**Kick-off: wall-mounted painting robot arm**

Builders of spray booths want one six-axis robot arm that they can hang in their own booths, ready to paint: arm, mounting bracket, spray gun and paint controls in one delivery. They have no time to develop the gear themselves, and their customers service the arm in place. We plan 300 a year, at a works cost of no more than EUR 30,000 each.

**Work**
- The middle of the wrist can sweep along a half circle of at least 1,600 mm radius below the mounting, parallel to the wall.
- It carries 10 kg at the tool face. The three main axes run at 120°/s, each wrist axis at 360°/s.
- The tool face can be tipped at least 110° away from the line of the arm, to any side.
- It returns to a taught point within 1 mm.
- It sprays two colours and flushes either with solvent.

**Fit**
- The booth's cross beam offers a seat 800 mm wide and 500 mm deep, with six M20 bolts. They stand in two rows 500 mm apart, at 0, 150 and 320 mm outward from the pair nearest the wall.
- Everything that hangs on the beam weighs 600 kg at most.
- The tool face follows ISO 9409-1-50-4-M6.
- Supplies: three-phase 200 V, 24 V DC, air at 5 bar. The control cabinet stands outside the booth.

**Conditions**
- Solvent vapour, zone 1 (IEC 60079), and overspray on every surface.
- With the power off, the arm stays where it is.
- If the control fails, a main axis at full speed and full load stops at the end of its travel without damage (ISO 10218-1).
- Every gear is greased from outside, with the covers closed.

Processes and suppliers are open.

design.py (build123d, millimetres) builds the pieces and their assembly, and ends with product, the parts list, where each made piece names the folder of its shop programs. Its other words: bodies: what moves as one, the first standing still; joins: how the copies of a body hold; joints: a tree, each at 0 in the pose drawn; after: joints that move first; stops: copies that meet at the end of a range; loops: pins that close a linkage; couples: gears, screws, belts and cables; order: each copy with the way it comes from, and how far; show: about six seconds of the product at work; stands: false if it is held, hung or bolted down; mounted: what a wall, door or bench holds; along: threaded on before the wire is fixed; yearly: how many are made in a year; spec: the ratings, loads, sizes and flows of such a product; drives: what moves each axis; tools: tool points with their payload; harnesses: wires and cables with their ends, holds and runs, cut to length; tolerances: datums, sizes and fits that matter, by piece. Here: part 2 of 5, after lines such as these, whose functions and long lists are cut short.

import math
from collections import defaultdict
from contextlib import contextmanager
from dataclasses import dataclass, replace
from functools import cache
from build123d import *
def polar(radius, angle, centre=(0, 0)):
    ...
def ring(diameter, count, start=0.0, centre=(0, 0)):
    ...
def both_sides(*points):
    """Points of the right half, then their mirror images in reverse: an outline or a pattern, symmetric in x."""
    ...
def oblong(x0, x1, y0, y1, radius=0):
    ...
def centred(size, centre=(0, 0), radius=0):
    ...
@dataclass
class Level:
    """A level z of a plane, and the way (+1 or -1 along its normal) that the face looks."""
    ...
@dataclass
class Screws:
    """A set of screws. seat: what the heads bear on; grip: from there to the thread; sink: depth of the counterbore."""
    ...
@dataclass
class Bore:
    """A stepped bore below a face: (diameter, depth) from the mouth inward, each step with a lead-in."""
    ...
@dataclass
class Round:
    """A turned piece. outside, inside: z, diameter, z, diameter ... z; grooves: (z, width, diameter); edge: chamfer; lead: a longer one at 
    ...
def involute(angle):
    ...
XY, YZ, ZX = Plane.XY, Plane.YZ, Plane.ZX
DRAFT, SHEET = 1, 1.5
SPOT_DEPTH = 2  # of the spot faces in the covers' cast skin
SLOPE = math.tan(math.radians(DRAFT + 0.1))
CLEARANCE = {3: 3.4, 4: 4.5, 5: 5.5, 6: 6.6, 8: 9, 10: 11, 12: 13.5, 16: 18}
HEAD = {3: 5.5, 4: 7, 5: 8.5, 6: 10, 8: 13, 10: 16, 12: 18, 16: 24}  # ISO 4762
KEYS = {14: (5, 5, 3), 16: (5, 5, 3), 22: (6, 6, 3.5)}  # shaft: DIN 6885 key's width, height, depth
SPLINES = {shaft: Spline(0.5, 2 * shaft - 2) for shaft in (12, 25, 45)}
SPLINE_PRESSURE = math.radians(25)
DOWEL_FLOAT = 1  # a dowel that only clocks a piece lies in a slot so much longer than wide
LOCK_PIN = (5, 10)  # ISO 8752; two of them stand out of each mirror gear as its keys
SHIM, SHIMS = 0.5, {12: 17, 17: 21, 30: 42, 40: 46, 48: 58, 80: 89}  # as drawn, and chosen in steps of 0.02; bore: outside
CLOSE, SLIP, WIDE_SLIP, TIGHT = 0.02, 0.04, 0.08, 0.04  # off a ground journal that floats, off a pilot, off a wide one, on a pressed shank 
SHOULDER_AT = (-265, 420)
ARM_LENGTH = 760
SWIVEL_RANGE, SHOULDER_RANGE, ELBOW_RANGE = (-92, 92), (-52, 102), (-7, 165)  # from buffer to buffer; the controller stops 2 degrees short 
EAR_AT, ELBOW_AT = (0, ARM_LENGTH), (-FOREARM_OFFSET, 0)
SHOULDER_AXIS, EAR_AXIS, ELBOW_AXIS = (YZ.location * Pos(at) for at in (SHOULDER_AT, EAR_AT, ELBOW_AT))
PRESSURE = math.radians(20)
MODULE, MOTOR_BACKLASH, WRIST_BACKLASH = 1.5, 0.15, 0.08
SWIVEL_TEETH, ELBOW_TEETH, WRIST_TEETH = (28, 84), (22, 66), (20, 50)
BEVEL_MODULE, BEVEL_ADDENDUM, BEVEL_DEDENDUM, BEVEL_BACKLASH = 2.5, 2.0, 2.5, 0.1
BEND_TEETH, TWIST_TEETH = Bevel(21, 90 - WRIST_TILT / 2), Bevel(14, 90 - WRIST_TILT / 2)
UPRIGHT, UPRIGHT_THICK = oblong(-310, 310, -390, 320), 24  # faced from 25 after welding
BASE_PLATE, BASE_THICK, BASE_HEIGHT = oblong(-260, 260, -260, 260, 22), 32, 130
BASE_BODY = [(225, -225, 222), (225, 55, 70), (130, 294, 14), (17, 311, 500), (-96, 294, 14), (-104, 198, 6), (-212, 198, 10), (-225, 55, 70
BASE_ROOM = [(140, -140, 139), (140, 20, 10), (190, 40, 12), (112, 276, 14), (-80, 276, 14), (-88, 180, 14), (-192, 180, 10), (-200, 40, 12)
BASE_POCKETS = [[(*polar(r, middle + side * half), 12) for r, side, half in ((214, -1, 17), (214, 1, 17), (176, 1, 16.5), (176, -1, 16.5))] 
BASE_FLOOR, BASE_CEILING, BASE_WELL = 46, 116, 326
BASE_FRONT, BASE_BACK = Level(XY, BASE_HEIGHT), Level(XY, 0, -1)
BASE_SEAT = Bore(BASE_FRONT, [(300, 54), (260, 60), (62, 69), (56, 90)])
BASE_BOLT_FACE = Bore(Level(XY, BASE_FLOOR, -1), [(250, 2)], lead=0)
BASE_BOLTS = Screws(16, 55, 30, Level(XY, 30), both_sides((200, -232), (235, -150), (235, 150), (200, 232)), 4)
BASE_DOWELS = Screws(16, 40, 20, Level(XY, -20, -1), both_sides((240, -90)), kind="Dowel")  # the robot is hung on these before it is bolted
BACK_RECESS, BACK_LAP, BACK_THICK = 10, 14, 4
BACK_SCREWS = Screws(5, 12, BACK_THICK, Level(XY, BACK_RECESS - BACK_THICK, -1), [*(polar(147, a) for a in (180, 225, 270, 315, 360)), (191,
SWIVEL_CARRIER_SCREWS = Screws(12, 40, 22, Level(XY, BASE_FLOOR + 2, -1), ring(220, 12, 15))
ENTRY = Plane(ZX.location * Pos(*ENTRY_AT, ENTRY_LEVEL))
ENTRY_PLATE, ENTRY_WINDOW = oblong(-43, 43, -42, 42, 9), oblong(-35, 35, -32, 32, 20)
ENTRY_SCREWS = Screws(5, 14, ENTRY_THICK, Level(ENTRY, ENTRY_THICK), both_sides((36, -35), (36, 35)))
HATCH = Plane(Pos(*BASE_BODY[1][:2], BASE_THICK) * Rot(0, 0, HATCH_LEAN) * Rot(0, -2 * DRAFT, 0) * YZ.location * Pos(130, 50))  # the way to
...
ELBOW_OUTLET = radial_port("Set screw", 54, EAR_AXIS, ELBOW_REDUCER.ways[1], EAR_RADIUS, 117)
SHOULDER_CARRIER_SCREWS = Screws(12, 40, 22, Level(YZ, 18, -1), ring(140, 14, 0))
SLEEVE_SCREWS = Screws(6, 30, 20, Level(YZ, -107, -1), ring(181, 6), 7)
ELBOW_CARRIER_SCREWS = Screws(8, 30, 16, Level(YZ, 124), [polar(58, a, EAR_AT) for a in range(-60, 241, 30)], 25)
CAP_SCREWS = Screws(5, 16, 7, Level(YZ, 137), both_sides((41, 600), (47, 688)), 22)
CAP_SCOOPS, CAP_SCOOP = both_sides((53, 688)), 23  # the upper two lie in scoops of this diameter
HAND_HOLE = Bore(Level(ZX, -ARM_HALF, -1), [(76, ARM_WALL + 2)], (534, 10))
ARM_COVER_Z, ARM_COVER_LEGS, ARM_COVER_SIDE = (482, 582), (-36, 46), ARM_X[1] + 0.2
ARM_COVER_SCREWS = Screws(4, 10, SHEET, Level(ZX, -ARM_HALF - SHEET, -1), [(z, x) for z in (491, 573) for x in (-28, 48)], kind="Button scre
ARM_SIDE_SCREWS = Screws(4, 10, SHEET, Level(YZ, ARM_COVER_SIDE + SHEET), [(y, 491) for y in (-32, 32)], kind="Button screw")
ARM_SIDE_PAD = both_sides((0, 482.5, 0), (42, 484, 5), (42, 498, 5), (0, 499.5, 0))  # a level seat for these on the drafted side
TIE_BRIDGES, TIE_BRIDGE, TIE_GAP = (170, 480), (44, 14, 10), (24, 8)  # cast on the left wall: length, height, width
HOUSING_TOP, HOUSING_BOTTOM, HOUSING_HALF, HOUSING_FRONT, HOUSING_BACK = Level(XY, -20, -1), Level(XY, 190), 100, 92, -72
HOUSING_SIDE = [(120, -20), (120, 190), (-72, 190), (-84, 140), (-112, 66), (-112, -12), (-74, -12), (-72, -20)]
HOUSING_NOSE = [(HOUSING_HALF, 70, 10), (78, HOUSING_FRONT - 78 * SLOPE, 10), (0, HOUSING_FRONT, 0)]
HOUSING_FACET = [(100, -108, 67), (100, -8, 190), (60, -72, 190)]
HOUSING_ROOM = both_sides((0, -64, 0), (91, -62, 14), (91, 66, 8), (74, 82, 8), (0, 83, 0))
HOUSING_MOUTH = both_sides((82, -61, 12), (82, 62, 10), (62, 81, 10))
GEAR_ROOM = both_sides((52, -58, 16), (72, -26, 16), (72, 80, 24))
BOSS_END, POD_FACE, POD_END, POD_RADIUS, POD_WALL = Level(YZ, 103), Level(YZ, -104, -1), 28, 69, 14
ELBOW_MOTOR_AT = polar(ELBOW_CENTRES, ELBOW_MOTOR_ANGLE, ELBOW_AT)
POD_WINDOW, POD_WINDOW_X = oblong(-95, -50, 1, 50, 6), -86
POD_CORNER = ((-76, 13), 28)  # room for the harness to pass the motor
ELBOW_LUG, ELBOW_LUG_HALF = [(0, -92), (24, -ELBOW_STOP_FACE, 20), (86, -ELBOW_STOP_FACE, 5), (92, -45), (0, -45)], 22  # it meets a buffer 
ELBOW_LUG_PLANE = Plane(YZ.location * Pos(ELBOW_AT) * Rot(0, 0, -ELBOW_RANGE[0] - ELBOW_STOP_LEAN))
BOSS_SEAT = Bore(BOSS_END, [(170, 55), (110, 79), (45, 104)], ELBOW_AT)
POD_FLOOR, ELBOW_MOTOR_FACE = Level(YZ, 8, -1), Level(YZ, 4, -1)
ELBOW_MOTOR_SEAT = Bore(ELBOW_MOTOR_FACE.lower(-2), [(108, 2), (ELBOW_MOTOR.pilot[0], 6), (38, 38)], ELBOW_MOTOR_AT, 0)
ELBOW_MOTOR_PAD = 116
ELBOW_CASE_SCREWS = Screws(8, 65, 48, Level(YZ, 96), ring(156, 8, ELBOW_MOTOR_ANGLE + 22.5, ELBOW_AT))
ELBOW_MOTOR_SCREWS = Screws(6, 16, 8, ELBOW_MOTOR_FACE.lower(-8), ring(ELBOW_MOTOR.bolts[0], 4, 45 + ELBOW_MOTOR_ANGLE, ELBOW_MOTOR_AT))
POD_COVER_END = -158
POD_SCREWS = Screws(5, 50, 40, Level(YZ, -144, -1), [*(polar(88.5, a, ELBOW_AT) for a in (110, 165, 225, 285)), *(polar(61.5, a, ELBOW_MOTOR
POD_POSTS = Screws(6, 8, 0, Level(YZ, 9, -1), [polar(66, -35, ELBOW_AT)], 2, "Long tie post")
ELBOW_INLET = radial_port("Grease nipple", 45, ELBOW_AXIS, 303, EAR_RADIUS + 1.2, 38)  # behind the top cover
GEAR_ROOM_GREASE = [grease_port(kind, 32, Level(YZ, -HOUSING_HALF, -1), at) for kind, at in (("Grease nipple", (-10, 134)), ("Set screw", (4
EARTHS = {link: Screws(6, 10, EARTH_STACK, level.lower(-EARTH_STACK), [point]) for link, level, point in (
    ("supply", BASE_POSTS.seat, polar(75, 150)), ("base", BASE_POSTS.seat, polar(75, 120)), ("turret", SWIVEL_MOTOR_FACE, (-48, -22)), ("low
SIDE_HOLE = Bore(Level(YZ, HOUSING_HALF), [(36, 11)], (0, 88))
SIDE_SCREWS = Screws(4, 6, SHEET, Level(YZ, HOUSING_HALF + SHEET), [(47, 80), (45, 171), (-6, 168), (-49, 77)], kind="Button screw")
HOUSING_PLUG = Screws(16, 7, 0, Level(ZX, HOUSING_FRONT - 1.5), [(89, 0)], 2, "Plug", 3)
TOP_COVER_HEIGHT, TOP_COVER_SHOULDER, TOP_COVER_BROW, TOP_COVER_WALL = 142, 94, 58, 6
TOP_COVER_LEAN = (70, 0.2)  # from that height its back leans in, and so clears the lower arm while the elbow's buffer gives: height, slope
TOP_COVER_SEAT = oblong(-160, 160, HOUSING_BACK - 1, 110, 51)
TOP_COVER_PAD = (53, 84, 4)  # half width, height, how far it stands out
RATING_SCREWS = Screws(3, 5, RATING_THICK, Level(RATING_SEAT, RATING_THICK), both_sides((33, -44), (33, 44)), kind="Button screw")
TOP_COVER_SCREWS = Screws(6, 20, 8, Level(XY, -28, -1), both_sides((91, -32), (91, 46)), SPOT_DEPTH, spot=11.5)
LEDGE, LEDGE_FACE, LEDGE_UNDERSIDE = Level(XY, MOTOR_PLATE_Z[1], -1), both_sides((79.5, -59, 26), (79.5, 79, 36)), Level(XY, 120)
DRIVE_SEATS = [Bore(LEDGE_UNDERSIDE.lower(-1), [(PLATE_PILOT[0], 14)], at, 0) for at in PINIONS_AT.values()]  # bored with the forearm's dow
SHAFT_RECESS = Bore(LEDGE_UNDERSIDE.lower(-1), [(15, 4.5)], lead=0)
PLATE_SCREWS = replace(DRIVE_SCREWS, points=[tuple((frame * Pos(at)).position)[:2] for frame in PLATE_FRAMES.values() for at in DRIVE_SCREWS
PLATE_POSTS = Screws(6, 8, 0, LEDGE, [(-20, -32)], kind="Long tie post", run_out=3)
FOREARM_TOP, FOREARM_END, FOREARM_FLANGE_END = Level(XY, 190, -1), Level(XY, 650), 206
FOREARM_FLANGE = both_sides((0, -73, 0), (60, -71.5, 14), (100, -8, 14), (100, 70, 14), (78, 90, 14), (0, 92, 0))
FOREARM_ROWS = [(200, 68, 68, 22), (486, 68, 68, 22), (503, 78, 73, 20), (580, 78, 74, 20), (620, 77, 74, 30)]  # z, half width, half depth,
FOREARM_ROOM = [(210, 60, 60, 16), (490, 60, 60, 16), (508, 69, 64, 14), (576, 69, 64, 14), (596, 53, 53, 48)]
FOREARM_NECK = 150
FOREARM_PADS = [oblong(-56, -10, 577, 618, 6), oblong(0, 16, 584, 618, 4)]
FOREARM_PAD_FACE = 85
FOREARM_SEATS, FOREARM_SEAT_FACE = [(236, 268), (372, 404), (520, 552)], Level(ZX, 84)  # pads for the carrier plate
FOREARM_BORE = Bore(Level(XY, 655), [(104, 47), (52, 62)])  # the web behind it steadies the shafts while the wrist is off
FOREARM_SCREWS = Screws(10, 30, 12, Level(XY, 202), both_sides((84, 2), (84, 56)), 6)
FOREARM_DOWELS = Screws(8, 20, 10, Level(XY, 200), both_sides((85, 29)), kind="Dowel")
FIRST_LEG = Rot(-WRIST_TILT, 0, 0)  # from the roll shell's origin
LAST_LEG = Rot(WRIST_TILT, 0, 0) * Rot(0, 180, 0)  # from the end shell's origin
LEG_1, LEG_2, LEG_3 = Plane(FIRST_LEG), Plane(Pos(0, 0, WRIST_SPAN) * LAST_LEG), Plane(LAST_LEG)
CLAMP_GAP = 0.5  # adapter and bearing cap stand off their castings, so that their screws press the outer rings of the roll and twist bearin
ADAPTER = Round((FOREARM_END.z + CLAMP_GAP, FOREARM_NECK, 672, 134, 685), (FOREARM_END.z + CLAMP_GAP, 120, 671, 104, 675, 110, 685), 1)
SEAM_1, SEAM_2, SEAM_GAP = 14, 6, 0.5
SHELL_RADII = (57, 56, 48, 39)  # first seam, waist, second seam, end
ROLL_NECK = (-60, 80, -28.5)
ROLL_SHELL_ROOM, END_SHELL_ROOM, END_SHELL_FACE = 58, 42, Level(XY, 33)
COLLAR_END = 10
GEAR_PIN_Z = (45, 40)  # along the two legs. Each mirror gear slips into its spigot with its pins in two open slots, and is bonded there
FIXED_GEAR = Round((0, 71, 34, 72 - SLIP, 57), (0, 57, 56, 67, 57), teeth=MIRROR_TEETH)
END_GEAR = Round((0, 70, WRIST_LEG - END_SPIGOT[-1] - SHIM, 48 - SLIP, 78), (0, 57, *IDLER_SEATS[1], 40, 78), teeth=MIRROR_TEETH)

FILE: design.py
TWIST_BEVEL = Round((0, TWIST_TEETH.tip, 20.5, 17, 22 - SHIM), (0, 24, 9, 12, 22 - SHIM), teeth=TWIST_TEETH)
CROSS_PIN, CROSS_PIN_Z, PIN_WAY = (4, 30), 15.5, 5.5
SPINDLE = Round((0, TWIST_TEETH.tip, 21 - SHIM, 30, 47), (0, 24, 9, 0, 47), teeth=TWIST_TEETH)
BEARING_CAP = Round((31, 55 - SLIP, END_SHELL_FACE.z + CLAMP_GAP, 73, 43), (31, 45, 36, 52, 43))
BEARING_CAP_SCREWS = Screws(3, 12, 6.5, Level(XY, 39.5), ring(64, 6), 3.5)
TOOL_FLANGE = Round((44, 63, 65), (44, 30 + SLIP, 47.2, 8, 54, 31.5, 65))  # ISO 9409-1-50-4-M6. It stands off the spindle's end, and so clamps sleeve and bearing
FLANGE_CIRCLE = 19
FLANGE_SCREWS = Screws(5, 16, 7, Level(XY, 54), ring(FLANGE_CIRCLE, 4, 45))
FLANGE_DOWELS = Screws(4, 12, 6, Level(XY, 53), ring(FLANGE_CIRCLE, 2), kind="Dowel")
FLANGE_DOWEL_ZONE = 0.02  # both dowels drive the flange, so their holes are reamed in one set-up and held within this
TOOL_FACE = TOOL_FLANGE.outside[-1]
TOOL_SCREWS = Screws(6, 16, 7, Level(XY, TOOL_FACE + 7), ring(50, 4, 45), 7)
TOOL_DOWEL = Screws(6, 12, 6, Level(XY, TOOL_FACE + 6), [(0, 25)], kind="Dowel")
PINION_SCREW, PINION_SCREW_Z, WRIST_PINION_SCREW_Z = (5, 6), -12, 114  # the set screw in each pinion's hub

# Zero marks: a dimple on each side of each axis's seam. They face each other at swivel, shoulder and wrist 0 and elbow 90, and so tell the
# encoders their turn again after a flat cell or a new motor. z points out of the face
MARK = (3, 1)  # diameter, depth
ZERO_MARKS = {
    "Base": [BASE_FRONT.at(*polar(TURRET_CONE[0][2] + 6, 120))],
    "Turret": [Rot(0, 0, 120) * CONE_FLANK * Pos(0, 6), Pos(92, SHOULDER_AT[0], SHOULDER_AT[1] + DRUM_RADIUS + 1.5)],
    "Lower arm": [Level(YZ, ARM_X[1]).at(0, 156), Level(ZX, EAR_RADIUS).at(ARM_LENGTH, EAR_INSIDE + 6)],
    "Elbow housing": [Level(XY, -EAR_RADIUS, -1).at(BOSS_END.z - 6, ELBOW_AT[0])],
    "Wrist adapter": [Level(ZX, -ADAPTER.outside[3] / 2, -1).at(ADAPTER.outside[-1] - 4)],
    "Roll shell": [Level(ZX, -SHELL_RADII[0], -1).at(ROLL_NECK[-1] + 4), FIRST_LEG * Level(ZX, -SHELL_RADII[0], -1).at(SEAM_1 - 4)],
    "Middle shell": [FIRST_LEG * Level(ZX, -SHELL_RADII[0], -1).at(SEAM_1 + 4), LEG_2.location * Level(ZX, -SHELL_RADII[2], -1).at(COLLAR_END + 4)],
    "End shell": [LAST_LEG * Level(ZX, -SHELL_RADII[2] + 1, -1).at(SEAM_2 - 3)],
    "Fixed gear": [Level(ZX, -FIXED_GEAR.outside[1] / 2, -1).at(31.5)],  # the two mirror gears are marked where they mesh when the wrist is straight
    "End gear": [Level(ZX, -END_GEAR.outside[1] / 2, -1).at(31.5)],
    "Bearing cap": [Level(ZX, BEARING_CAP.outside[3] / 2).at(BEARING_CAP.outside[-1] - 4)],
    "Tool flange": [Level(ZX, TOOL_FLANGE.outside[1] / 2).at(TOOL_FLANGE.outside[0] + 4)],
}

# Valve box and paint gear. Sketches on the plane ZX run (z, x), and their levels are y.
CARRIER, CARRIER_FACE = oblong(216, 574, -104, 104, 4), FOREARM_SEAT_FACE.z + 4
BOX_HALF, BOX_Z, BOX_RIM, BOX_FRAME, BOX_BEND = 102, (216, 424), 205, (3, 12), 1.5  # frame: thickness, width
BOX = oblong(*BOX_Z, -BOX_HALF, BOX_HALF, 3)
LID_FACE = BOX_RIM + BOX_FRAME[0] + SHEET
LID_SCREWS = Screws(3, 6, SHEET, Level(ZX, LID_FACE), [(320 + 98 * i / 3, 32 * j) for i in (-3, -1, 1, 3) for j in (-3, -1, 1, 3) if 3 in (abs(i), abs(j))], kind="Button screw")
BOX_SCREWS = Screws(6, 16, 4 + SHEET, Level(ZX, CARRIER_FACE + SHEET), [(sum(pad) / 2, x) for pad in FOREARM_SEATS[:2] for x in (-28, 28)])
CARRIER_SCREWS = Screws(6, 14, 4, Level(ZX, CARRIER_FACE), [(sum(FOREARM_SEATS[2]) / 2, x) for x in (-2, 24)])
NECK_POST = Screws(6, 8, 0, Level(ZX, FOREARM_NECK / 2), [(638, 0)], kind="Short tie post")
HOOD_AT, HOOD, HOOD_FLANGE, HOOD_TOP = (-6, 159), (94, 82), (124, 90), (62, 79)
HOOD_HOLES, HOOD_WINDOW = (110, 65), (86, 72)  # the panel cut-out of a size 32B bulkhead housing: it passes two 16B inserts, whose screws are 77.5 apart
HOOD_LEVELS = (4, 32, 96, 107, 147)  # above the box: flange, joint, roof, neck, gland
HOOD_SCREWS, HOOD_NUT = Screws(5, 12, HOOD_LEVELS[0] + SHEET, Level(XY, BOX_Z[0] - HOOD_LEVELS[0], -1), [at[:2] for at in centred(HOOD_HOLES, HOOD_AT)], kind="Button screw"), (8, 4.7)  # ISO 4032
MANIFOLD, MANIFOLD_Z = oblong(-89, 89, 146, 192, 2), (398, BOX_Z[1] - SHEET)
MANIFOLD_PORTS, MANIFOLD_VALVES_Y = [(x, 178) for x in range(-78, 79, 26)], 169
MANIFOLD_SCREWS = Screws(4, 10, SHEET, Level(XY, BOX_Z[1]), both_sides((65, 154)), kind="Button screw")
AIR_REGULATOR, AIR_REGULATOR_AT, AIR_REGULATOR_Y, AIR_DOME = (64, 68), (370, 136), (100, 152, 160, 182), 55
DOME_THREAD = (40, 1.5, 144, 152)  # size, pitch, from, to
PILOT_VALVE, PILOT_VALVE_Y, PILOT_KNOB = oblong(246, 316, BOX_HALF, 142, 4), (160, 204), (30, 20)
SIDE_UNIT_SCREWS = [Screws(5, 10, SHEET, Level(YZ, BOX_HALF - SHEET, -1), points, kind="Button screw") for points in ([(138, 348), (138, 384)], [(172, 258), (172, 304)])]
PAINT_AT, PAINT_BLOCK, PAINT_CAP, PAINT_LEVELS = [(542, 71), (542, -71)], (62, 64), 58, (34, 50, 53, 62)
FLUSH_VALVE, FLUSH_VALVE_AT = (34, 40, 52), (-48, 9)
PAINT_SCREWS, FLUSH_SCREWS = (Screws(5, 12, 4, Level(XY, -4, -1), points, kind="Button screw") for points in ([(22, 20), (-22, -20)], [(-48, -3), (-48, 21)]))
PORT, PORT_PITCH, PORT_DEPTH = 9.728, 0.907, 8  # G1/8
FITTING, LARGE_FITTING = (13, 18), (17, 22)  # across, length; the sizes for 4 and 6 mm tube are drawn alike
ELBOW_HEIGHT, ELBOW_REACH = 16, 20
TEE_HEIGHT, TEE_REACH, TEE_ARM = 29, 76, 23

# Twin clamps for the conduits, DIN 3015-3
CLAMP, LARGE_CLAMP, CLAMP_WIDTH = (28, 40, 38), (36, 44, 48), 26  # bore, pitch, height
TOP_CLAMP = Screws(6, 55, LARGE_CLAMP[2], Level(Plane(Pos(17, 303.7, 80) * Rot(2 * DRAFT, 0, 0) * ZX.location), LARGE_CLAMP[2]), [(0, 0)])
BRACKET_CLAMP = Screws(6, 45, CLAMP[2], Level(YZ, -UPRIGHT[0][0] - CLAMP[2], -1), [(-200, -UPRIGHT_THICK / 2)])
TURRET_CLAMP = Screws(6, 45, CLAMP[2], Level(YZ, CHEEK_END - CLAMP[2], -1), [(-125, 345)])
ARM_CLAMP = Screws(6, 45, CLAMP[2], Level(YZ, ARM_X[0] - CLAMP[2], -1), [(0, 420)], run_out=6)
FOREARM_CLAMP = Screws(6, 45, CLAMP[2], Level(Plane(Pos(0, 0, 285) * Rot(90, 0, 0) * YZ.location), -FOREARM_ROWS[0][1] - CLAMP[2], -1), [(0, 0)], run_out=2)

# Gun. Its frame: z along the spray, x across the three bodies.
GUN_MOUNT = Round((TOOL_FACE - 4, 31.5 - SLIP, TOOL_FACE, 62, TOOL_FACE + 14), edge=1)
STEM_AT, STEM = (14, 0), Round((0, 18 - SLIP, 11, 20, 98, 18 + TIGHT, 124))
STEM_START, GUN_TILT, GUN_LEVEL = TOOL_FACE + 3, 15, 185
STEM_PIN = Pos(*STEM_AT, 193) * YZ.location
GUN_FRAME = Pos(*STEM_AT, GUN_LEVEL) * Rot(0, -GUN_TILT, 0) * YZ.location
STEM_SEAT = Bore(Level(XY, TOOL_FACE + 14), [(18, 11.5)], STEM_AT, 0.5)
EARTHS |= {"paint gear": Screws(6, 16, CARRIER_SCREWS.grip + EARTH_STACK, CARRIER_SCREWS.seat.lower(-EARTH_STACK), CARRIER_SCREWS.points[:1]),
           "gun": Screws(6, 10, EARTH_STACK, STEM_SEAT.mouth.lower(-EARTH_STACK), [(-8, 0)])}
CLAMP_STEM_SEAT = Bore(Level(Plane(GUN_FRAME.inverse() * Pos(*STEM_AT)), STEM_START + STEM.outside[4], -1), [(18, 27)], lead=0.5)
CLAMP_NOTCH, CLAMP_NOTCH_DEPTH = (34, 22, (-6, 0)), 10  # for the stem's shoulder, open to the clamp's back: length, width, middle
GUN_BODIES = {"Paint valve": ((64, -8), 32), "Spray gun": ((27, 2), 28), "Air valve": ((-34, 4), 24)}
GUN_CLAMP_Z, GUN_CLAMP_WALL = (-16, 22), 6
GUN_SET_SCREWS = [Screws(5, 6, 0, Level(Plane(Pos(*at, 10) * ZX.location), d / 2 + 6), [(0, 0)], kind="Set screw") for at, d in GUN_BODIES.values()]
PAINT_VALVE = Round((-46, 28, -20, 32, 34), edge=2)
AIR_VALVE = Round((-16, 24, 44, 10, 47, 20, 58), edge=1.5)
GUN_BODY = Round((-16, 28, 44, 26, 48, 28, 80, 26, 106), edge=1)
GUN_CAP = Round((106, 27, 111, 24, 119, 30, 125), edge=1.5)
GUN_NOZZLE = Round((125, 16, 130, 4.5, 177), (125, 1.2, 177))


# ======================================================================== sketches and features
def outline(corners, grow=0.0):
    """A face on XY through corners (x, y) or (x, y, radius), grown all round."""
    points = [Vector(*c[:2]) for c in corners]
    if sum(a.cross(b).Z for a, b in zip(points, points[1:] + points[:1])) < 0:
        return outline(corners[::-1], grow)
    ends = []
    for k, point in enumerate(points):
        into, away = (point - points[k - 1]).normalized(), (points[(k + 1) % len(points)] - point).normalized()
        turn = math.atan2(into.cross(away).Z, into.dot(away))
        outward = (into + away).normalized().cross(Vector(0, 0, 1))
        point += outward * (grow / math.cos(turn / 2))
        radius = max(corners[k][2] + math.copysign(1, turn) * grow, 2) if corners[k][2:] and corners[k][2] else 0
        run, sag = radius * abs(math.tan(turn / 2)), math.copysign(radius * (1 / math.cos(turn / 2) - 1), turn)
        ends.append((point - into * run, point - outward * sag, point + away * run))
    with BuildSketch() as sketch:
        with BuildLine():
            for k, (start, middle, end) in enumerate(ends):
                Line(ends[k - 1][2], start)
                if (end - start).length > 1e-6:
                    ThreePointArc(start, middle, end)
        make_face()
    return sketch.face()


def disc(radius, centre=(0, 0)):
    with BuildSketch() as sketch:
        with Locations(centre):
            Circle(radius)
    return sketch.face()


def belt(*wheels):
    """The face that a belt round wheels (centre, radius), listed anticlockwise, encloses."""
    def leaving(k):
        (a, r), (b, s) = wheels[k], wheels[(k + 1) % len(wheels)]
        return math.degrees(math.atan2(b[1] - a[1], b[0] - a[0]) - math.acos((r - s) / math.dist(a, b)))

    with BuildSketch() as sketch:
        with BuildLine():
            for k, (centre, radius) in enumerate(wheels):
                start, wrap = leaving(k - 1), (leaving(k) - leaving(k - 1)) % 360
                Line(polar(wheels[k - 1][1], start, wheels[k - 1][0]), polar(radius, start, centre))
                CenterArc(centre, radius, start, wrap)
        make_face()
    return sketch.face()


def keyhole(radius, centre, neck, grow=0.0, blend=12):
    """A circle with a neck, blended where they meet."""
    with BuildSketch() as sketch:
        add(disc(radius + grow, centre))
        add(outline(neck, grow))
        kinks = [v for v in sketch.vertices() if abs(math.dist((v.X, v.Y), centre) - radius - grow) < 1e-4 and outline(neck, grow).outer_wire().distance_to(v) < 1e-4]
        fillet(kinks, blend)
    return sketch.face()


def prism(sketch, plane, start, end, taper=0, mode=Mode.ADD):
    """Extrudes a sketch from one level of a plane to another."""
    face = plane.offset(start) * sketch
    return extrude(face if end > start else -face, abs(end - start), taper=taper, mode=mode)


def spin(corners, place=Location(), mode=Mode.ADD):
    """Revolves a half section (radius, z) about the z axis of a place."""
    return revolve(place * (Plane.XZ * outline(corners)), Axis(place), mode=mode)


def edges_at(part, axis, value):
    return [e for e in part.edges() if all(abs(e.position_at(t).dot(axis.direction) - value) < 1e-3 for t in (0, 0.5, 1))]


def seam(part, first, second):
    """The edges of a part along which two of its bodies meet."""
    return [e for e in part.edges() if all(body.shell().distance_to(e @ 0.5) < 1e-3 for body in (first, second))]


def bore(hole):
    corners, top = [(0, 0)], 0
    for diameter, depth in hole.steps:
        lead = min(hole.lead, 0.4 * (corners[-1][0] - diameter / 2)) if top else hole.lead
        corners += [(diameter / 2 + lead, -top), (diameter / 2, -top - lead)][:1 + bool(lead)] + [(diameter / 2, -depth)]
        top = depth
    spin([*corners, (0, -top)], hole.mouth.at(*hole.centre), Mode.SUBTRACT)


def holes(places, corners):
    tool = Solid.revolve(Plane.XZ * outline(corners), 360, Axis.Z)
    add([place * tool for place in places], mode=Mode.SUBTRACT)


def blind_holes(places, diameter, depth):
    holes(places, [(0, 1), (diameter / 2, 1), (diameter / 2, -depth), (0, -depth - 0.3 * diameter)])


def zero_marks(piece):
    blind_holes(ZERO_MARKS[piece], *MARK)


def seats(screws, frame=Location()):
    """Where the heads sit, seen from a piece that is placed at frame in its link."""
    return [frame.inverse() * screws.seat.at(*point) for point in screws.points]


def spot_face(screws):
    return screws.spot or {"Eye bolt": 36, "Standoff": 14, "Long tie post": 14, "Plug": screws.size + 7, "Set screw": 2 * screws.size + 2}.get(screws.kind) or HEAD[screws.size] + 1


def clearance_holes(screws, frame=Location()):
    r = (screws.size if screws.kind == "Dowel" else CLEARANCE[screws.size]) / 2
    above = [(r, 0), (spot_face(screws) / 2, 0), (spot_face(screws) / 2, screws.sink), (0, screws.sink)] if screws.sink else [(r, 0), (0, 0)]
    holes(seats(screws, frame), [(0, -screws.grip), (r, -screws.grip), *([(r, 8), (0, 8)] if screws.kind == "Dowel" else above)])


def tapped_holes(screws, frame=Location()):
    r, core, top = screws.size / 2, screws.core / 2, -screws.grip
    spot = [(0, screws.sink), (spot_face(screws) / 2, screws.sink), (spot_face(screws) / 2, 0)] if screws.sink and not screws.grip else [(0, top)]
    thread, drill = top - screws.thread_depth, top - screws.drill_depth
    holes(seats(screws, frame), [*spot, (r, top), (r, thread), (core, thread), (core, drill), (0, drill - core * math.tan(math.radians(31 if screws.way else 20)))])


def involute_outline(count, module, pressure, thickness, root, tip):
    """Teeth of that thickness on the pitch circle, between two radii; one stands on +x."""
    pitch = module * count / 2
    base = pitch * math.cos(pressure)
    low = max(base, root)

    def half(radius):
        return math.degrees(thickness / 2 / pitch + involute(pressure) - involute(math.acos(min(1, base / radius))))

    edges = []
    for at in (360 * k / count for k in range(count)):
        for side in (-1, 1):
            edges.append(Edge.make_three_point_arc(*(polar(r, at + side * half(r)) for r in (low, 0.6 * low + 0.4 * tip, tip))))
            if low > root:
                edges.append(Edge.make_line(*(polar(r, at + side * half(low)) for r in (root, low))))
        edges.append(Edge.make_line(polar(tip, at - half(tip)), polar(tip, at + half(tip))))
        edges.append(Edge.make_line(polar(root, at + half(low)), polar(root, at + 360 / count - half(low))))
    return Face(Wire(edges))


def backlash(count):
    return WRIST_BACKLASH if count in WRIST_TEETH else MOTOR_BACKLASH


def spur_teeth(count, start, end):
    pitch = MODULE * count / 2
    teeth = involute_outline(count, MODULE, PRESSURE, (math.pi * MODULE - backlash(count)) / 2, pitch - 1.25 * MODULE, pitch + MODULE + 0.1)
    prism(disc(pitch + 2 * MODULE).cut(teeth).face(), XY, start, end, mode=Mode.SUBTRACT)


def spline_outline(shaft, play=0):
    """The teeth of a shaft with that play; without, those of the broach for its hub."""
    spline = SPLINES[shaft]
    return involute_outline(spline.count, spline.module, SPLINE_PRESSURE, math.pi * spline.module / 2 - play, spline.diameter(-1.25 if play else -0.6) / 2, spline.diameter(1.15) / 2)


def bevel_teeth(teeth):
    heights = [k / 10 * (BEVEL_DEDENDUM + BEVEL_ADDENDUM + 0.3) - BEVEL_DEDENDUM for k in range(11)]
    left, right = ([teeth.flank(h, side) for h in heights] for side in (-1, 1))
    sections = []
    for size in (0.5, 1.25):  # inside and outside the teeth: every line of a flank runs to the apex
        a, b = [p * size for p in left], [p * size for p in right]
        sections.append(Wire([Edge.make_spline(a), Edge.make_line(a[-1], b[-1]), Edge.make_spline(b[::-1]), Edge.make_line(b[0], a[0])]))
    gap = Solid.make_loft(sections, ruled=True)
    add([Rot(0, 0, angle) * gap for angle in teeth.gaps], mode=Mode.SUBTRACT)


def keyway_top(shaft):
    width, height, depth = KEYS[shaft]
    return shaft / 2 - depth + height + 0.2


def hub_keyway(shaft, start, end):
    prism(outline(oblong(0, keyway_top(shaft), -KEYS[shaft][0] / 2, KEYS[shaft][0] / 2)), XY, start, end, mode=Mode.SUBTRACT)


def slot(length, width, centre=(0, 0), angle=0):
    with BuildSketch() as sketch:
        with Locations(centre):
            SlotOverall(length, width, rotation=angle)
    return sketch.face()


def dowel_slot(dowels, angle):
    """For the last dowel of a set. It points at the dowel or spigot that locates the piece."""
    return slot(dowels.size + DOWEL_FLOAT, dowels.size + CLOSE, dowels.points[-1], angle)


def pin_hole(z, diameter=CROSS_PIN[0]):
    prism(disc(diameter / 2, (0, z)), YZ, -CROSS_PIN[1], CROSS_PIN[1], mode=Mode.SUBTRACT)


def key_slots(spigot_end):
    """Across a spigot's end, for a mirror gear's two pins."""
    reach = spigot_end / 2 + LOCK_PIN[0]
    return outline(oblong(-LOCK_PIN[0] / 2, LOCK_PIN[0] / 2, -reach, reach))


def key_floor(k):
    return Level((LEG_1, LEG_3)[k], GEAR_PIN_Z[k] - LOCK_PIN[0] / 2 - 1)


def turned(shape):
    with BuildPart() as piece:
        spin(shape.section())
        for z, width, diameter in shape.grooves:
            spin(oblong(diameter / 2, diameter / 2 + 2, z, z + width), mode=Mode.SUBTRACT)
    return piece.part


# ======================================================================== base and turret
@cache
def base_body():
    with BuildPart() as body:
        prism(outline(BASE_PLATE), XY, 0, BASE_THICK, 2 * DRAFT)
        fillet(edges_at(body, Axis.Z, BASE_THICK), 4)
        prism(outline(BASE_BODY, BASE_THICK * math.tan(math.radians(2 * DRAFT))), XY, 0, BASE_HEIGHT, 2 * DRAFT)
        fillet(edges_at(body, Axis.Z, BASE_HEIGHT), 4)
        foot = XY.offset(BASE_THICK) * outline(BASE_BODY).outer_wire()
        fillet([e for e in edges_at(body, Axis.Z, BASE_THICK) if foot.distance_to(e @ 0.5) < 0.2], 5)
    return body.part


@cache
def base_room():
    with BuildPart() as room:
        prism(outline(BASE_ROOM), XY, 0, BASE_CEILING)
        prism(disc(BASE_WELL / 2), XY, BASE_FLOOR, BASE_CEILING, mode=Mode.SUBTRACT)
        prism(outline(STOP_RIB), XY, STOP_RIB_FOOT, BASE_CEILING, mode=Mode.SUBTRACT)
        for pocket in BASE_POCKETS:
            prism(outline(pocket), XY, 0, BASE_CEILING, DRAFT)
        prism(outline(HATCH_WINDOW), HATCH, -HATCH_DEPTH, 0)
    return room.part


def make_base():
    with BuildPart() as base:
        add(base_body())
        add(base_room(), mode=Mode.SUBTRACT)
        bore(BASE_SEAT)
        bore(BASE_BOLT_FACE)
        prism(outline(BASE_ROOM, BACK_LAP + 0.5), XY, 0, BACK_RECESS, mode=Mode.SUBTRACT)
        prism(outline(STOP_BLOCK, SLIP), XY, STOP_BLOCK_FOOT.z, BASE_HEIGHT, mode=Mode.SUBTRACT)
        prism(outline(ENTRY_PLATE, 0.5), ENTRY, 0, 6, mode=Mode.SUBTRACT)
        prism(outline(ENTRY_WINDOW), ENTRY, -16, 0, mode=Mode.SUBTRACT)
        for screws in (BASE_BOLTS, SWIVEL_CARRIER_SCREWS):
            clearance_holes(screws)
        for screws in (BACK_SCREWS, ENTRY_SCREWS, HATCH_SCREWS, BOARD_POSTS, BASE_POSTS, CELL_SCREWS, PLUG_BRACKET_SCREWS, EARTHS["supply"], EARTHS["base"], TOP_CLAMP, BASE_DOWELS, STOP_SCREWS):
            tapped_holes(screws)
        zero_marks("Base")
    return base.part


def make_stop_block():
    with BuildPart() as block:
        prism(outline(STOP_BLOCK), XY, STOP_BLOCK_FOOT.z, STOP_BLOCK_TOP.z)
        clearance_holes(STOP_SCREWS)
    return block.part


def cone_through(rows):
    for a, b in zip(rows, rows[1:]):
        loft([XY.offset(z) * disc(radius, (0, y)).rotate(Axis((0, y, 0), (0, 0, 1)), -90) for z, y, radius in (a, b)], ruled=True)


@cache
def turret_body():
    """With the gap for the lower arm still filled: a core forms it."""
    lean = math.tan(math.radians(DRAFT))
    with BuildPart() as pedestal:
        prism(outline(TURRET_PEDESTAL), YZ, 0, DRUM_FACE.z - 8, DRAFT)
        fillet(edges_at(pedestal, Axis.X, DRUM_FACE.z - 8), 6)
    with BuildPart() as body:
        cone_through(TURRET_CONE)
        prism(outline(CHEEK_NOTCH, 3), YZ, -220, CHEEK_FACE.z + 4, 1.5 * DRAFT, Mode.SUBTRACT)
        add(pedestal.part)
        prism(outline(CHEEK_PEDESTAL), YZ, 0, CHEEK_FACE.z + 4, DRAFT)
        prism(keyhole(DRUM_RADIUS, SHOULDER_AT, BULGE, DRUM_FACE.z * lean), YZ, 0, DRUM_FACE.z, DRAFT)
        prism(keyhole(CHEEK_RADIUS, SHOULDER_AT, CHEEK_NECK, -CHEEK_FACE.z * lean), YZ, 0, CHEEK_FACE.z, DRAFT)
        for side, frame in SWIVEL_LUG_FRAMES.items():
            loft([frame * (YZ.offset(side * x) * outline(oblong(SWIVEL_LUG_SEAT - depth, SWIVEL_LUG_SEAT, STOP_Z - half, STOP_Z + half, 3))) for x, depth, half in SWIVEL_LUG], ruled=True)
    return body.part


@cache
def turret_room():
    with BuildPart() as room:
        cone_through(TURRET_ROOM)
        prism(outline(oblong(-200, 200, -200, ARM_GAP[0][0] + 11)), XY, 200, 400, mode=Mode.SUBTRACT)
        prism(outline(CHEEK_NOTCH, 16), YZ, -220, CHEEK_FACE.z + 20, mode=Mode.SUBTRACT)
        prism(outline(STOP_BACKING), XY, STOP_BRACKET[0][1], TURRET_FRONT.z, mode=Mode.SUBTRACT)
        prism(outline(EYE_BOSS[0]), XY, EYE_BOSS[1], TURRET_FRONT.z, mode=Mode.SUBTRACT)
        spin(oblong(0, LIFTING_BOSS[0] / 2, -LIFTING_BOSS[1], 0), seats(LIFTING_PLUG)[0], Mode.SUBTRACT)
        prism(outline(TURRET_MOUTH), XY, TURRET_ROOM[1][0], TURRET_FRONT.z)
        prism(disc(CHEEK_PORT / 2, CHEEK_PORT_AT), YZ, CHEEK_FACE.z, -80)
        prism(outline(BULGE_WAY), YZ, 92, DRUM_FACE.z)
        prism(outline(oblong(-130, -72, 308.5, 359.5, 14)), YZ, 92, 160)  # from the swivel motor's chamber to the shoulder motor's
        prism(outline(PEDESTAL_POCKET), YZ, ARM_GAP_X[1] - 1, PEDESTAL_POCKET_END, DRAFT)
    return room.part


def stop_bracket():
    with BuildPart() as bracket:
        prism(outline(STOP_BRACKET), YZ, *STOP_BRACKET_X)
    return bracket.part

def make_turret():
    with BuildPart() as turret:
        add(turret_body())
        prism(outline(ARM_GAP), YZ, *ARM_GAP_X, mode=Mode.SUBTRACT)
        add(stop_bracket())
        add(turret_room(), mode=Mode.SUBTRACT)
        prism(outline(SWIVEL_MOTOR_PAD, -1), XY, TURRET_ROOM[0][0], SWIVEL_MOTOR_FACE.z)
        for seat in (TURRET_SEAT, SWIVEL_MOTOR_SEAT, DRUM_SEAT, CHEEK_SEAT):
            bore(seat)
        for screws in (SWIVEL_CASE_SCREWS, SWIVEL_MOTOR_SCREWS, SWIVEL_COVER_SCREWS, EYE_BOLT, TURRET_POSTS, CHEEK_POSTS, SHOULDER_CASE_SCREWS, DRUM_SCREWS, CABLE_COVER_SCREWS, *SWIVEL_GREASE, GAUGE_PLUG, EARTHS["turret"],
                       LIFTING_PLUG, *SWIVEL_BUFFERS, *SHOULDER_BUFFERS):
            tapped_holes(screws)
        holes(seats(SHOULDER_INLET), oblong(0, NIPPLE_WAY / 2, 0, NIPPLE_SHANK[1]))
        zero_marks("Turret")
    return turret.part


def cover_bevel(drop):
    """Takes off the swivel cover's lower edge, where the lower arm leans back."""
    top, low = TURRET_FRONT.z + SWIVEL_COVER_HEIGHT - drop, SWIVEL_COVER_FOOT[0][1] - 4
    prism(outline([(SWIVEL_COVER_CREASE, top), (SWIVEL_COVER_CREASE, top + 20), (low, top + 20), (low, top - 38)]), YZ, -130, 130, mode=Mode.SUBTRACT)


@cache
def swivel_cover_body():
    foot, top = TURRET_FRONT.z, TURRET_FRONT.z + SWIVEL_COVER_HEIGHT
    with BuildPart() as body:
        loft([XY.offset(foot) * outline(SWIVEL_COVER_FOOT), XY.offset(top - 3) * outline(SWIVEL_COVER_TOP, 2), XY.offset(top) * outline(SWIVEL_COVER_TOP, -1)], ruled=True)
        cover_bevel(0)
        for x, y in SWIVEL_COVER_SCREWS.points:
            angle = math.degrees(math.atan2(y - 30, x))
            prism(slot(50, 22, polar(16, angle, (x, y)), angle), XY, top + 1, foot + SWIVEL_COVER_FLANGE + SPOT_DEPTH, 2 * DRAFT, Mode.SUBTRACT)
    return body.part


@cache
def swivel_cover_room():
    with BuildPart() as room:
        prism(outline(SWIVEL_COVER_ROOM), XY, TURRET_FRONT.z, TURRET_FRONT.z + SWIVEL_COVER_HEIGHT - WALL, 3 * DRAFT)
        cover_bevel(WALL + 1)
    return room.part


def cover(body, room, screws):
    with BuildPart() as piece:
        add(body)
        add(room, mode=Mode.SUBTRACT)
        clearance_holes(screws)
    return piece.part


def make_swivel_cover():
    return cover(swivel_cover_body(), swivel_cover_room(), SWIVEL_COVER_SCREWS)


@cache
def drum_cover_body(wall=0):
    """The fluted drum; with a wall, the room inside it."""
    start, end, (crown, small) = DRUM_FACE.z, DRUM_END - wall, DRUM_CROWN
    with BuildPart() as bulge:
        prism(outline(BULGE, -wall), YZ, start, BULGE_END - wall, DRAFT)
        chamfer(edges_at(bulge, Axis.X, BULGE_END - wall), 2 if wall else 8)
    with BuildPart() as body:
        spin([(0, start), (DRUM_RADIUS - wall, start), (DRUM_RADIUS - 5 - wall, DRUM_END - crown - wall / 2, 16), (small - wall / 2, end, 10), (0, end)], YZ.location * Pos(SHOULDER_AT))
        add(bulge.part)
        flutes = [(polar(FLUTE_CIRCLE, a, SHOULDER_AT), FLUTE_RADIUS) for a in FLUTE_ANGLES] + [((-82, 374), 14), ((-82, 294), 14)]
        for centre, radius in flutes:
            low = start if wall else start + DRUM_FLANGE + SPOT_DEPTH
            spin([(0, low), (radius + wall, low), (radius + wall + 3.5, DRUM_END + 1), (0, DRUM_END + 1)], YZ.location * Pos(centre), Mode.SUBTRACT)
    return body.part


def make_drum_cover():
    return cover(drum_cover_body(), drum_cover_body(WALL), DRUM_SCREWS)


@cache
def cable_cover_body(rim=0, wall=0):
    with BuildPart() as body:
        prism(keyhole(CHEEK_RADIUS, SHOULDER_AT, CHEEK_NECK, -rim), YZ, CHEEK_FACE.z, CHEEK_END + wall, 2 * DRAFT)
        fillet(edges_at(body, Axis.X, CHEEK_END + wall), 4 if wall else 3)
    return body.part


def make_cable_cover():
    with BuildPart() as piece:
        add(cover(cable_cover_body(), cable_cover_body(CABLE_COVER_RIM, WALL), CABLE_COVER_SCREWS))
        tapped_holes(TURRET_CLAMP)
    return piece.part


# ======================================================================== lower arm
def arm_section(left, right, half, corner):
    """Widest at the parting, y = 0."""
    lean = half * SLOPE
    return outline([(right, 0), (right - lean, half, corner), (left + lean, half, corner), (left, 0), (left + lean, -half, corner), (right - lean, -half, corner)])


def stop_groove(wall=0):
    """The groove round the back of the hub, which ends forward in the stop lug's face; with a wall, the metal round it."""
    floor, face, rear, facing, reach = STOP_GROOVE_FLOOR - wall, FORWARD_FACE - wall, wall - SHOULDER_RANGE[0], FORWARD_LEAN - SHOULDER_RANGE[1], 2 * HUB_RADIUS
    forward = facing - math.degrees(math.acos(face / floor))
    left, right, lean = STOP_GROOVE_X[0] - wall, STOP_GROOVE_X[1] + wall, reach * SLOPE
    with BuildSketch() as profile:
        with BuildLine():
            CenterArc((0, 0), floor, forward, rear - forward)
            Polyline(polar(floor, rear), *(polar(reach, angle) for angle in (rear, 0, facing)), polar(STOP_LUG, facing - 90, polar(face, facing)), polar(floor, forward))
        make_face()
        fillet(profile.vertices().sort_by_distance(polar(floor, forward))[0], 12 + wall)
    with BuildPart() as groove:
        prism(profile.face(), YZ, left - lean, right + lean)
        prism(outline([(right, 0), (right + lean, reach), (left - lean, reach), (left, 0), (left - lean, -reach), (right + lean, -reach)]), XY, -reach, reach, mode=Mode.INTERSECT)
    return groove.part


def buffer_steps(side_wall=0, floor=0):
    """Takes away the two steps in the beam's end, or the metal round them."""
    half = ELBOW_STOP_HALF + side_wall
    for side, buffer in zip((-1, 1), ELBOW_BUFFERS):
        step = both_sides((half, side * (ELBOW_STOP_LEVER - half), 12), (half + 2, side * (ELBOW_STOP_LEVER + half + 10), 0))
        prism(outline(step), buffer.seat.plane, buffer.seat.z - floor, -ELBOW_STOP_FACE, mode=Mode.SUBTRACT)


@cache
def lower_arm_body():
    (start, end), (run, fall) = ARM_Z, ARM_END_FALL
    with BuildPart() as beam:
        prism(arm_section(*ARM_X, ARM_HALF, ARM_CORNER), XY, start, end)
        prism(outline(both_sides((0, start), (run, start + fall), (run, end - fall, 30), (0, end))), YZ, -100, 100, mode=Mode.INTERSECT)
        buffer_steps()
    with BuildPart() as lug:
        section = outline([(HUB_RADIUS - 10, STOP_LUG_X[0] - 8), (STOP_LUG, STOP_LUG_X[0], 5), (STOP_LUG, STOP_LUG_X[1], 5), (HUB_RADIUS - 10, STOP_LUG_X[1] + 8)])
        revolve(YZ.location * Rot(0, 0, STOP_LUG_ANGLES[0]) * (Plane.XZ * section), Axis.X, STOP_LUG_ANGLES[1] - STOP_LUG_ANGLES[0])
        split(bisect_by=STOP_LUG_END, keep=Keep.BOTTOM)
    with BuildPart() as hub:
        prism(disc(HUB_RADIUS).rotate(Axis.Z, -90), YZ, HUB_LEFT.z, EAR_FACE.z)
        for limb, radius in ((beam.part, 14), (lug.part, 6)):
            before = hub.part
            add(limb)
            fillet(seam(hub, before, limb), radius)
        prism(arm_section(-200, HUB_RIGHT + 4.2, 180, 0), XY, -180, 180, mode=Mode.INTERSECT)
    with BuildPart() as ear:
        prism(keyhole(EAR_RADIUS, EAR_AT, TAIL), YZ, ARM_X[1] - 8, EAR_FACE.z)
        with BuildPart(mode=Mode.SUBTRACT):  # the elbow housing's boss turns here
            prism(arm_section(0, 200, 150, 0), XY, end - 20, 900)
            prism(arm_section(EAR_RELIEF.mouth.z, 300, 150, 0), XY, end - 20, 900, mode=Mode.SUBTRACT)
            prism(outline(both_sides((0, end), (2 * run, end - 2 * fall), (2 * run, 900))), YZ, 0, 200, mode=Mode.INTERSECT)
    with BuildPart() as spine:
        prism(outline(SPINE), YZ, EAR_FACE.z, SPINE_TOP + 1)
        prism(arm_section(0, SPINE_TOP, 150, 0), XY, 500, 900, mode=Mode.INTERSECT)
    with BuildPart() as body:
        add([beam.part, hub.part, lug.part, ear.part, spine.part])
        prism(outline(ARM_SIDE_PAD), YZ, ARM_X[1] - 5, ARM_COVER_SIDE)
        add(stop_groove(), mode=Mode.SUBTRACT)
    return body.part


@cache
def lower_arm_room():
    left, right, half, corner = ARM_X[0] + ARM_WALL, ARM_X[1] - ARM_WALL, ARM_HALF - ARM_WALL, ARM_CORNER - ARM_WALL
    floor = HUB_BOLT_FACE.mouth.z
    with BuildPart() as room:
        spin([(0, HUB_LEFT.z + 15), (HUB_RADIUS - 14, HUB_LEFT.z + 15, 10), (HUB_RADIUS - 14, floor, 10), (0, floor)], YZ.location)
        loft([XY.offset(z) * arm_section(left, x, half, corner) for z, x in ((100, floor - 2), (190, right), (ARM_Z[1] - 22, right))], ruled=True)
        add(stop_groove(STOP_GROOVE_WALL), mode=Mode.SUBTRACT)
        buffer_steps(10, 20)
        prism(outline(TAIL_WINDOW), YZ, right - 12, SPINE_TOP + 1)
        (length, height, width), (span, gap) = TIE_BRIDGE, TIE_GAP
        for z in TIE_BRIDGES:
            arch = outline(centred((length, 2 * height), (z, left), 10)) - outline(centred((span, 2 * gap), (z, left), 4))
            prism(arch.face(), ZX, -width / 2, width / 2, mode=Mode.SUBTRACT)
    return room.part


def make_lower_arm():
    with BuildPart() as arm:
        add(lower_arm_body())
        add(lower_arm_room(), mode=Mode.SUBTRACT)
        for seat in (HUB_SEAT, HUB_MOUTH, HUB_BOLT_FACE, EAR_RELIEF, EAR_SEAT, HAND_HOLE):
            bore(seat)
        prism(outline(EAR_GROOVE), YZ, EAR_GROOVE_FLOOR.z, SPINE_TOP + 1, mode=Mode.SUBTRACT)
        for screws in (SHOULDER_CARRIER_SCREWS, ELBOW_CARRIER_SCREWS):
            clearance_holes(screws)
        for screws in (SLEEVE_SCREWS, CAP_SCREWS, ARM_COVER_SCREWS, ARM_SIDE_SCREWS, ARM_CLAMP, EARTHS["lower arm"], *ELBOW_BUFFERS, SHOULDER_OUTLET, ELBOW_OUTLET):
            tapped_holes(screws)
        blind_holes(DRAINS, *DRAIN)
        zero_marks("Lower arm")
    return arm.part


@cache
def elbow_cap_body():
    start, (crown, small) = EAR_FACE.z, CAP_CROWN
    with BuildPart() as tail:
        prism(outline(oblong(-49, 49, TAIL[1][1], ARM_LENGTH, 16)), YZ, start, CAP_END, 5 * DRAFT)
        fillet(edges_at(tail, Axis.X, CAP_END), 9)
    with BuildPart() as body:
        spin([(0, start), (EAR_RADIUS, start), (EAR_RADIUS - 0.3, CAP_END - crown, 6), (small, CAP_END, 8), (0, CAP_END)], EAR_AXIS)
        dome = body.part
        add(tail.part)
        fillet([e for e in seam(body, dome, tail.part) if start + 1 < (e @ 0.5).X < CAP_END - 4], 8)
    return body.part


@cache
def elbow_cap_room():
    start, end = EAR_FACE.z, CAP_END - CAP_WALL
    with BuildPart() as room:
        spin([(0, start), (73, start), (71, end - 8, 6), (62, end, 6), (0, end)], EAR_AXIS)
        prism(outline(SPINE, SPINE_PLAY), YZ, start, end, 5 * DRAFT)
    return room.part


def cap_scoops():
    return [Bore(Level(YZ, CAP_END), [(CAP_SCOOP, CAP_END - CAP_SCREWS.seat.z)], at, 0) for at in CAP_SCOOPS]


def make_elbow_cap():
    with BuildPart() as cap:
        add(cover(elbow_cap_body(), elbow_cap_room(), CAP_SCREWS))
        for scoop in cap_scoops():
            bore(scoop)
    return cap.part


# ======================================================================== elbow housing
def pod_outline(rim=0.0):
    return belt((ELBOW_AT, EAR_RADIUS - rim), (POD_CORNER[0], POD_CORNER[1] - rim), (ELBOW_MOTOR_AT, POD_RADIUS - rim))


@cache
def elbow_housing_body():
    lean = math.tan(math.radians(DRAFT))
    a, b, c = (Vector(p) for p in HOUSING_FACET)
    with BuildPart() as half:
        loft([YZ.offset(x) * outline([(y + x * SLOPE * (y < 0), z) for y, z in HOUSING_SIDE]) for x in (0, HOUSING_HALF + 1)], ruled=True)
        prism(outline([(0, -150), (HOUSING_HALF, -150), *HOUSING_NOSE]), XY, HOUSING_TOP.z, HOUSING_BOTTOM.z, mode=Mode.INTERSECT)
        split(bisect_by=Plane(a, z_dir=(b - a).cross(c - a)), keep=Keep.BOTTOM)
    with BuildPart() as body:
        add(half.part)
        mirror(about=YZ)
        prism(disc(EAR_RADIUS + BOSS_END.z * lean, ELBOW_AT), YZ, 0, BOSS_END.z, DRAFT)
        prism(pod_outline(POD_FACE.z * lean), YZ, 0, POD_FACE.z, DRAFT)
        prism(pod_outline(-1.5), YZ, 0, POD_END, 3 * DRAFT)
        for side in (-1, 1):
            prism(outline(ELBOW_LUG), ELBOW_LUG_PLANE, 0, side * ELBOW_LUG_HALF, 1.5 * DRAFT)
    return body.part


@cache
def elbow_housing_room():
    ledge = LEDGE.z - 2
    with BuildPart() as room:
        prism(outline(HOUSING_MOUTH), XY, HOUSING_TOP.z, 0)
        prism(outline(HOUSING_ROOM), XY, 0, ledge)
        prism(outline(GEAR_ROOM), XY, LEDGE_UNDERSIDE.z, HOUSING_BOTTOM.z)
        prism(pod_outline(POD_WALL), YZ, POD_FACE.z, POD_FLOOR.z)
        prism(outline(POD_WINDOW), YZ, POD_WINDOW_X, POD_FLOOR.z)
        prism(disc(ELBOW_MOTOR_PAD / 2, ELBOW_MOTOR_AT), YZ, ELBOW_MOTOR_SEAT.mouth.z, POD_FLOOR.z, mode=Mode.SUBTRACT)
    return room.part


def make_elbow_housing():
    with BuildPart() as housing:
        add(elbow_housing_body())
        add(elbow_housing_room(), mode=Mode.SUBTRACT)
        prism(outline(LEDGE_FACE), XY, LEDGE.z - 3, LEDGE.z, mode=Mode.SUBTRACT)
        prism(outline(TOP_COVER_SEAT), XY, HOUSING_TOP.z - 10, HOUSING_TOP.z, mode=Mode.SUBTRACT)
        for seat in (BOSS_SEAT, ELBOW_MOTOR_SEAT, SIDE_HOLE, *DRIVE_SEATS, SHAFT_RECESS):
            bore(seat)
        for screws in (ELBOW_CASE_SCREWS, ELBOW_MOTOR_SCREWS, POD_SCREWS, POD_POSTS, SIDE_SCREWS, HOUSING_PLUG, TOP_COVER_SCREWS, PLATE_SCREWS, FOREARM_SCREWS, FOREARM_DOWELS,
                       PLATE_POSTS, ELBOW_INLET, *GEAR_ROOM_GREASE, EARTHS["forearm"]):
            tapped_holes(screws)
        zero_marks("Elbow housing")
    return housing.part


@cache
def pod_cover_body(rim=0, wall=0):
    with BuildPart() as body:
        prism(pod_outline(rim), YZ, POD_FACE.z, POD_COVER_END + wall, 1.5 * DRAFT)
        fillet(edges_at(body, Axis.X, POD_COVER_END + wall), 4)
    return body.part


def make_pod_cover():
    return cover(pod_cover_body(), pod_cover_body(POD_WALL, WALL - 1), POD_SCREWS)


@cache
def top_cover_body(wall=0):
    """The wrist motors' hood; with a wall, the room inside it."""
    foot = HOUSING_TOP.z
    top, shoulder = foot - TOP_COVER_HEIGHT + wall, foot - TOP_COVER_SHOULDER + wall / 2

    def plan(z, front, inset):
        lean = max(foot - z - TOP_COVER_LEAN[0], 0) * TOP_COVER_LEAN[1]
        corners = both_sides((HOUSING_HALF, HOUSING_BACK + lean, 20 - 0.7 * lean), (HOUSING_HALF, min(70, front - 14), 18), (78, front, 18))
        return XY.offset(z) * outline(corners, -inset - wall)

    with BuildPart() as body:
        front, brow = HOUSING_FRONT - 1, TOP_COVER_BROW
        loft([plan(foot, front, 0), plan(shoulder, front, 2.5), plan(shoulder - 14, brow + 16, 3), plan(top + 9, brow + 8, 4), plan(top + 3, brow + 7, 6.5), plan(top, brow + 6, 12 - wall / 2)], ruled=True)
        if not wall:
            half, height, proud = TOP_COVER_PAD
            loft([XY.offset(foot - z) * outline(both_sides((half + 6 - inset, 84), (half - inset, front + proud - inset, 3))) for z, inset in ((0, 0), (height, 2), (height + 4, 7))], ruled=True)
        for x, y in TOP_COVER_SCREWS.points:
            low = foot if wall else TOP_COVER_SCREWS.seat.z - SPOT_DEPTH
            spin([(0, low), (12 + wall, low), (15 + wall, top - 1), (0, top - 1)], Pos(x + math.copysign(6, x), y), Mode.SUBTRACT)
    return body.part


def make_top_cover():
    with BuildPart() as piece:
        add(cover(top_cover_body(), top_cover_body(TOP_COVER_WALL), TOP_COVER_SCREWS))
        tapped_holes(RATING_SCREWS)
    return piece.part


# ======================================================================== forearm
def forearm_section(z, half, depth, corner):
    """Deepest at the parting, x = 0."""
    return XY.offset(z) * outline(both_sides((0, -depth), (half, half * SLOPE - depth, corner), (half, depth - half * SLOPE, corner), (0, depth)))


@cache
def forearm_body():
    with BuildPart() as body:
        prism(outline(FOREARM_FLANGE), XY, FOREARM_TOP.z, FOREARM_FLANGE_END + 2, 14)
        prism(outline([(FOREARM_FLANGE_END + 1, 0), (FOREARM_FLANGE_END - 2, 120), (230, 120), (230, -120), (FOREARM_FLANGE_END - 2, -120)]), ZX, -100, 100, mode=Mode.SUBTRACT)
        with BuildPart():
            loft([forearm_section(*row) for row in FOREARM_ROWS], ruled=True)
            end = FOREARM_ROWS[-1][0]
            spin([(FOREARM_NECK / 2 - 4, end), (110, end - 14), (110, end + 1), (FOREARM_NECK / 2 - 4, end + 1)], mode=Mode.SUBTRACT)
        spin([(0, 590), (FOREARM_NECK / 2 - 4, 590), (FOREARM_NECK / 2, 600), (FOREARM_NECK / 2, FOREARM_BORE.mouth.z), (0, FOREARM_BORE.mouth.z)])
        for side in (-1, 1):
            for pad in FOREARM_PADS:
                prism(outline(pad, 1), YZ, side * 40, side * FOREARM_PAD_FACE, 1.5 * DRAFT)
            for y in (-68, 68):  # the pockets over the wrist's bolts
                prism(outline(oblong(y - 20, y + 20, 588, 630, 8)), YZ, side * 90, side * 30, 3 * DRAFT, Mode.SUBTRACT)
            for start, end in FOREARM_SEATS:
                prism(outline([(60, start - 6), (FOREARM_SEAT_FACE.z + 3, start, 3), (FOREARM_SEAT_FACE.z + 3, end, 3), (60, end + 6)]), YZ, 0, side * 42, 1.5 * DRAFT)
    return body.part


@cache
def forearm_room():
    with BuildPart() as room:
        loft([forearm_section(*row) for row in FOREARM_ROOM], ruled=True)
        for side in (-1, 1):
            for y in (-68, 68):
                prism(outline(oblong(y - 26, y + 26, 582, 640, 10)), YZ, side * 90, side * 23, mode=Mode.SUBTRACT)
    return room.part
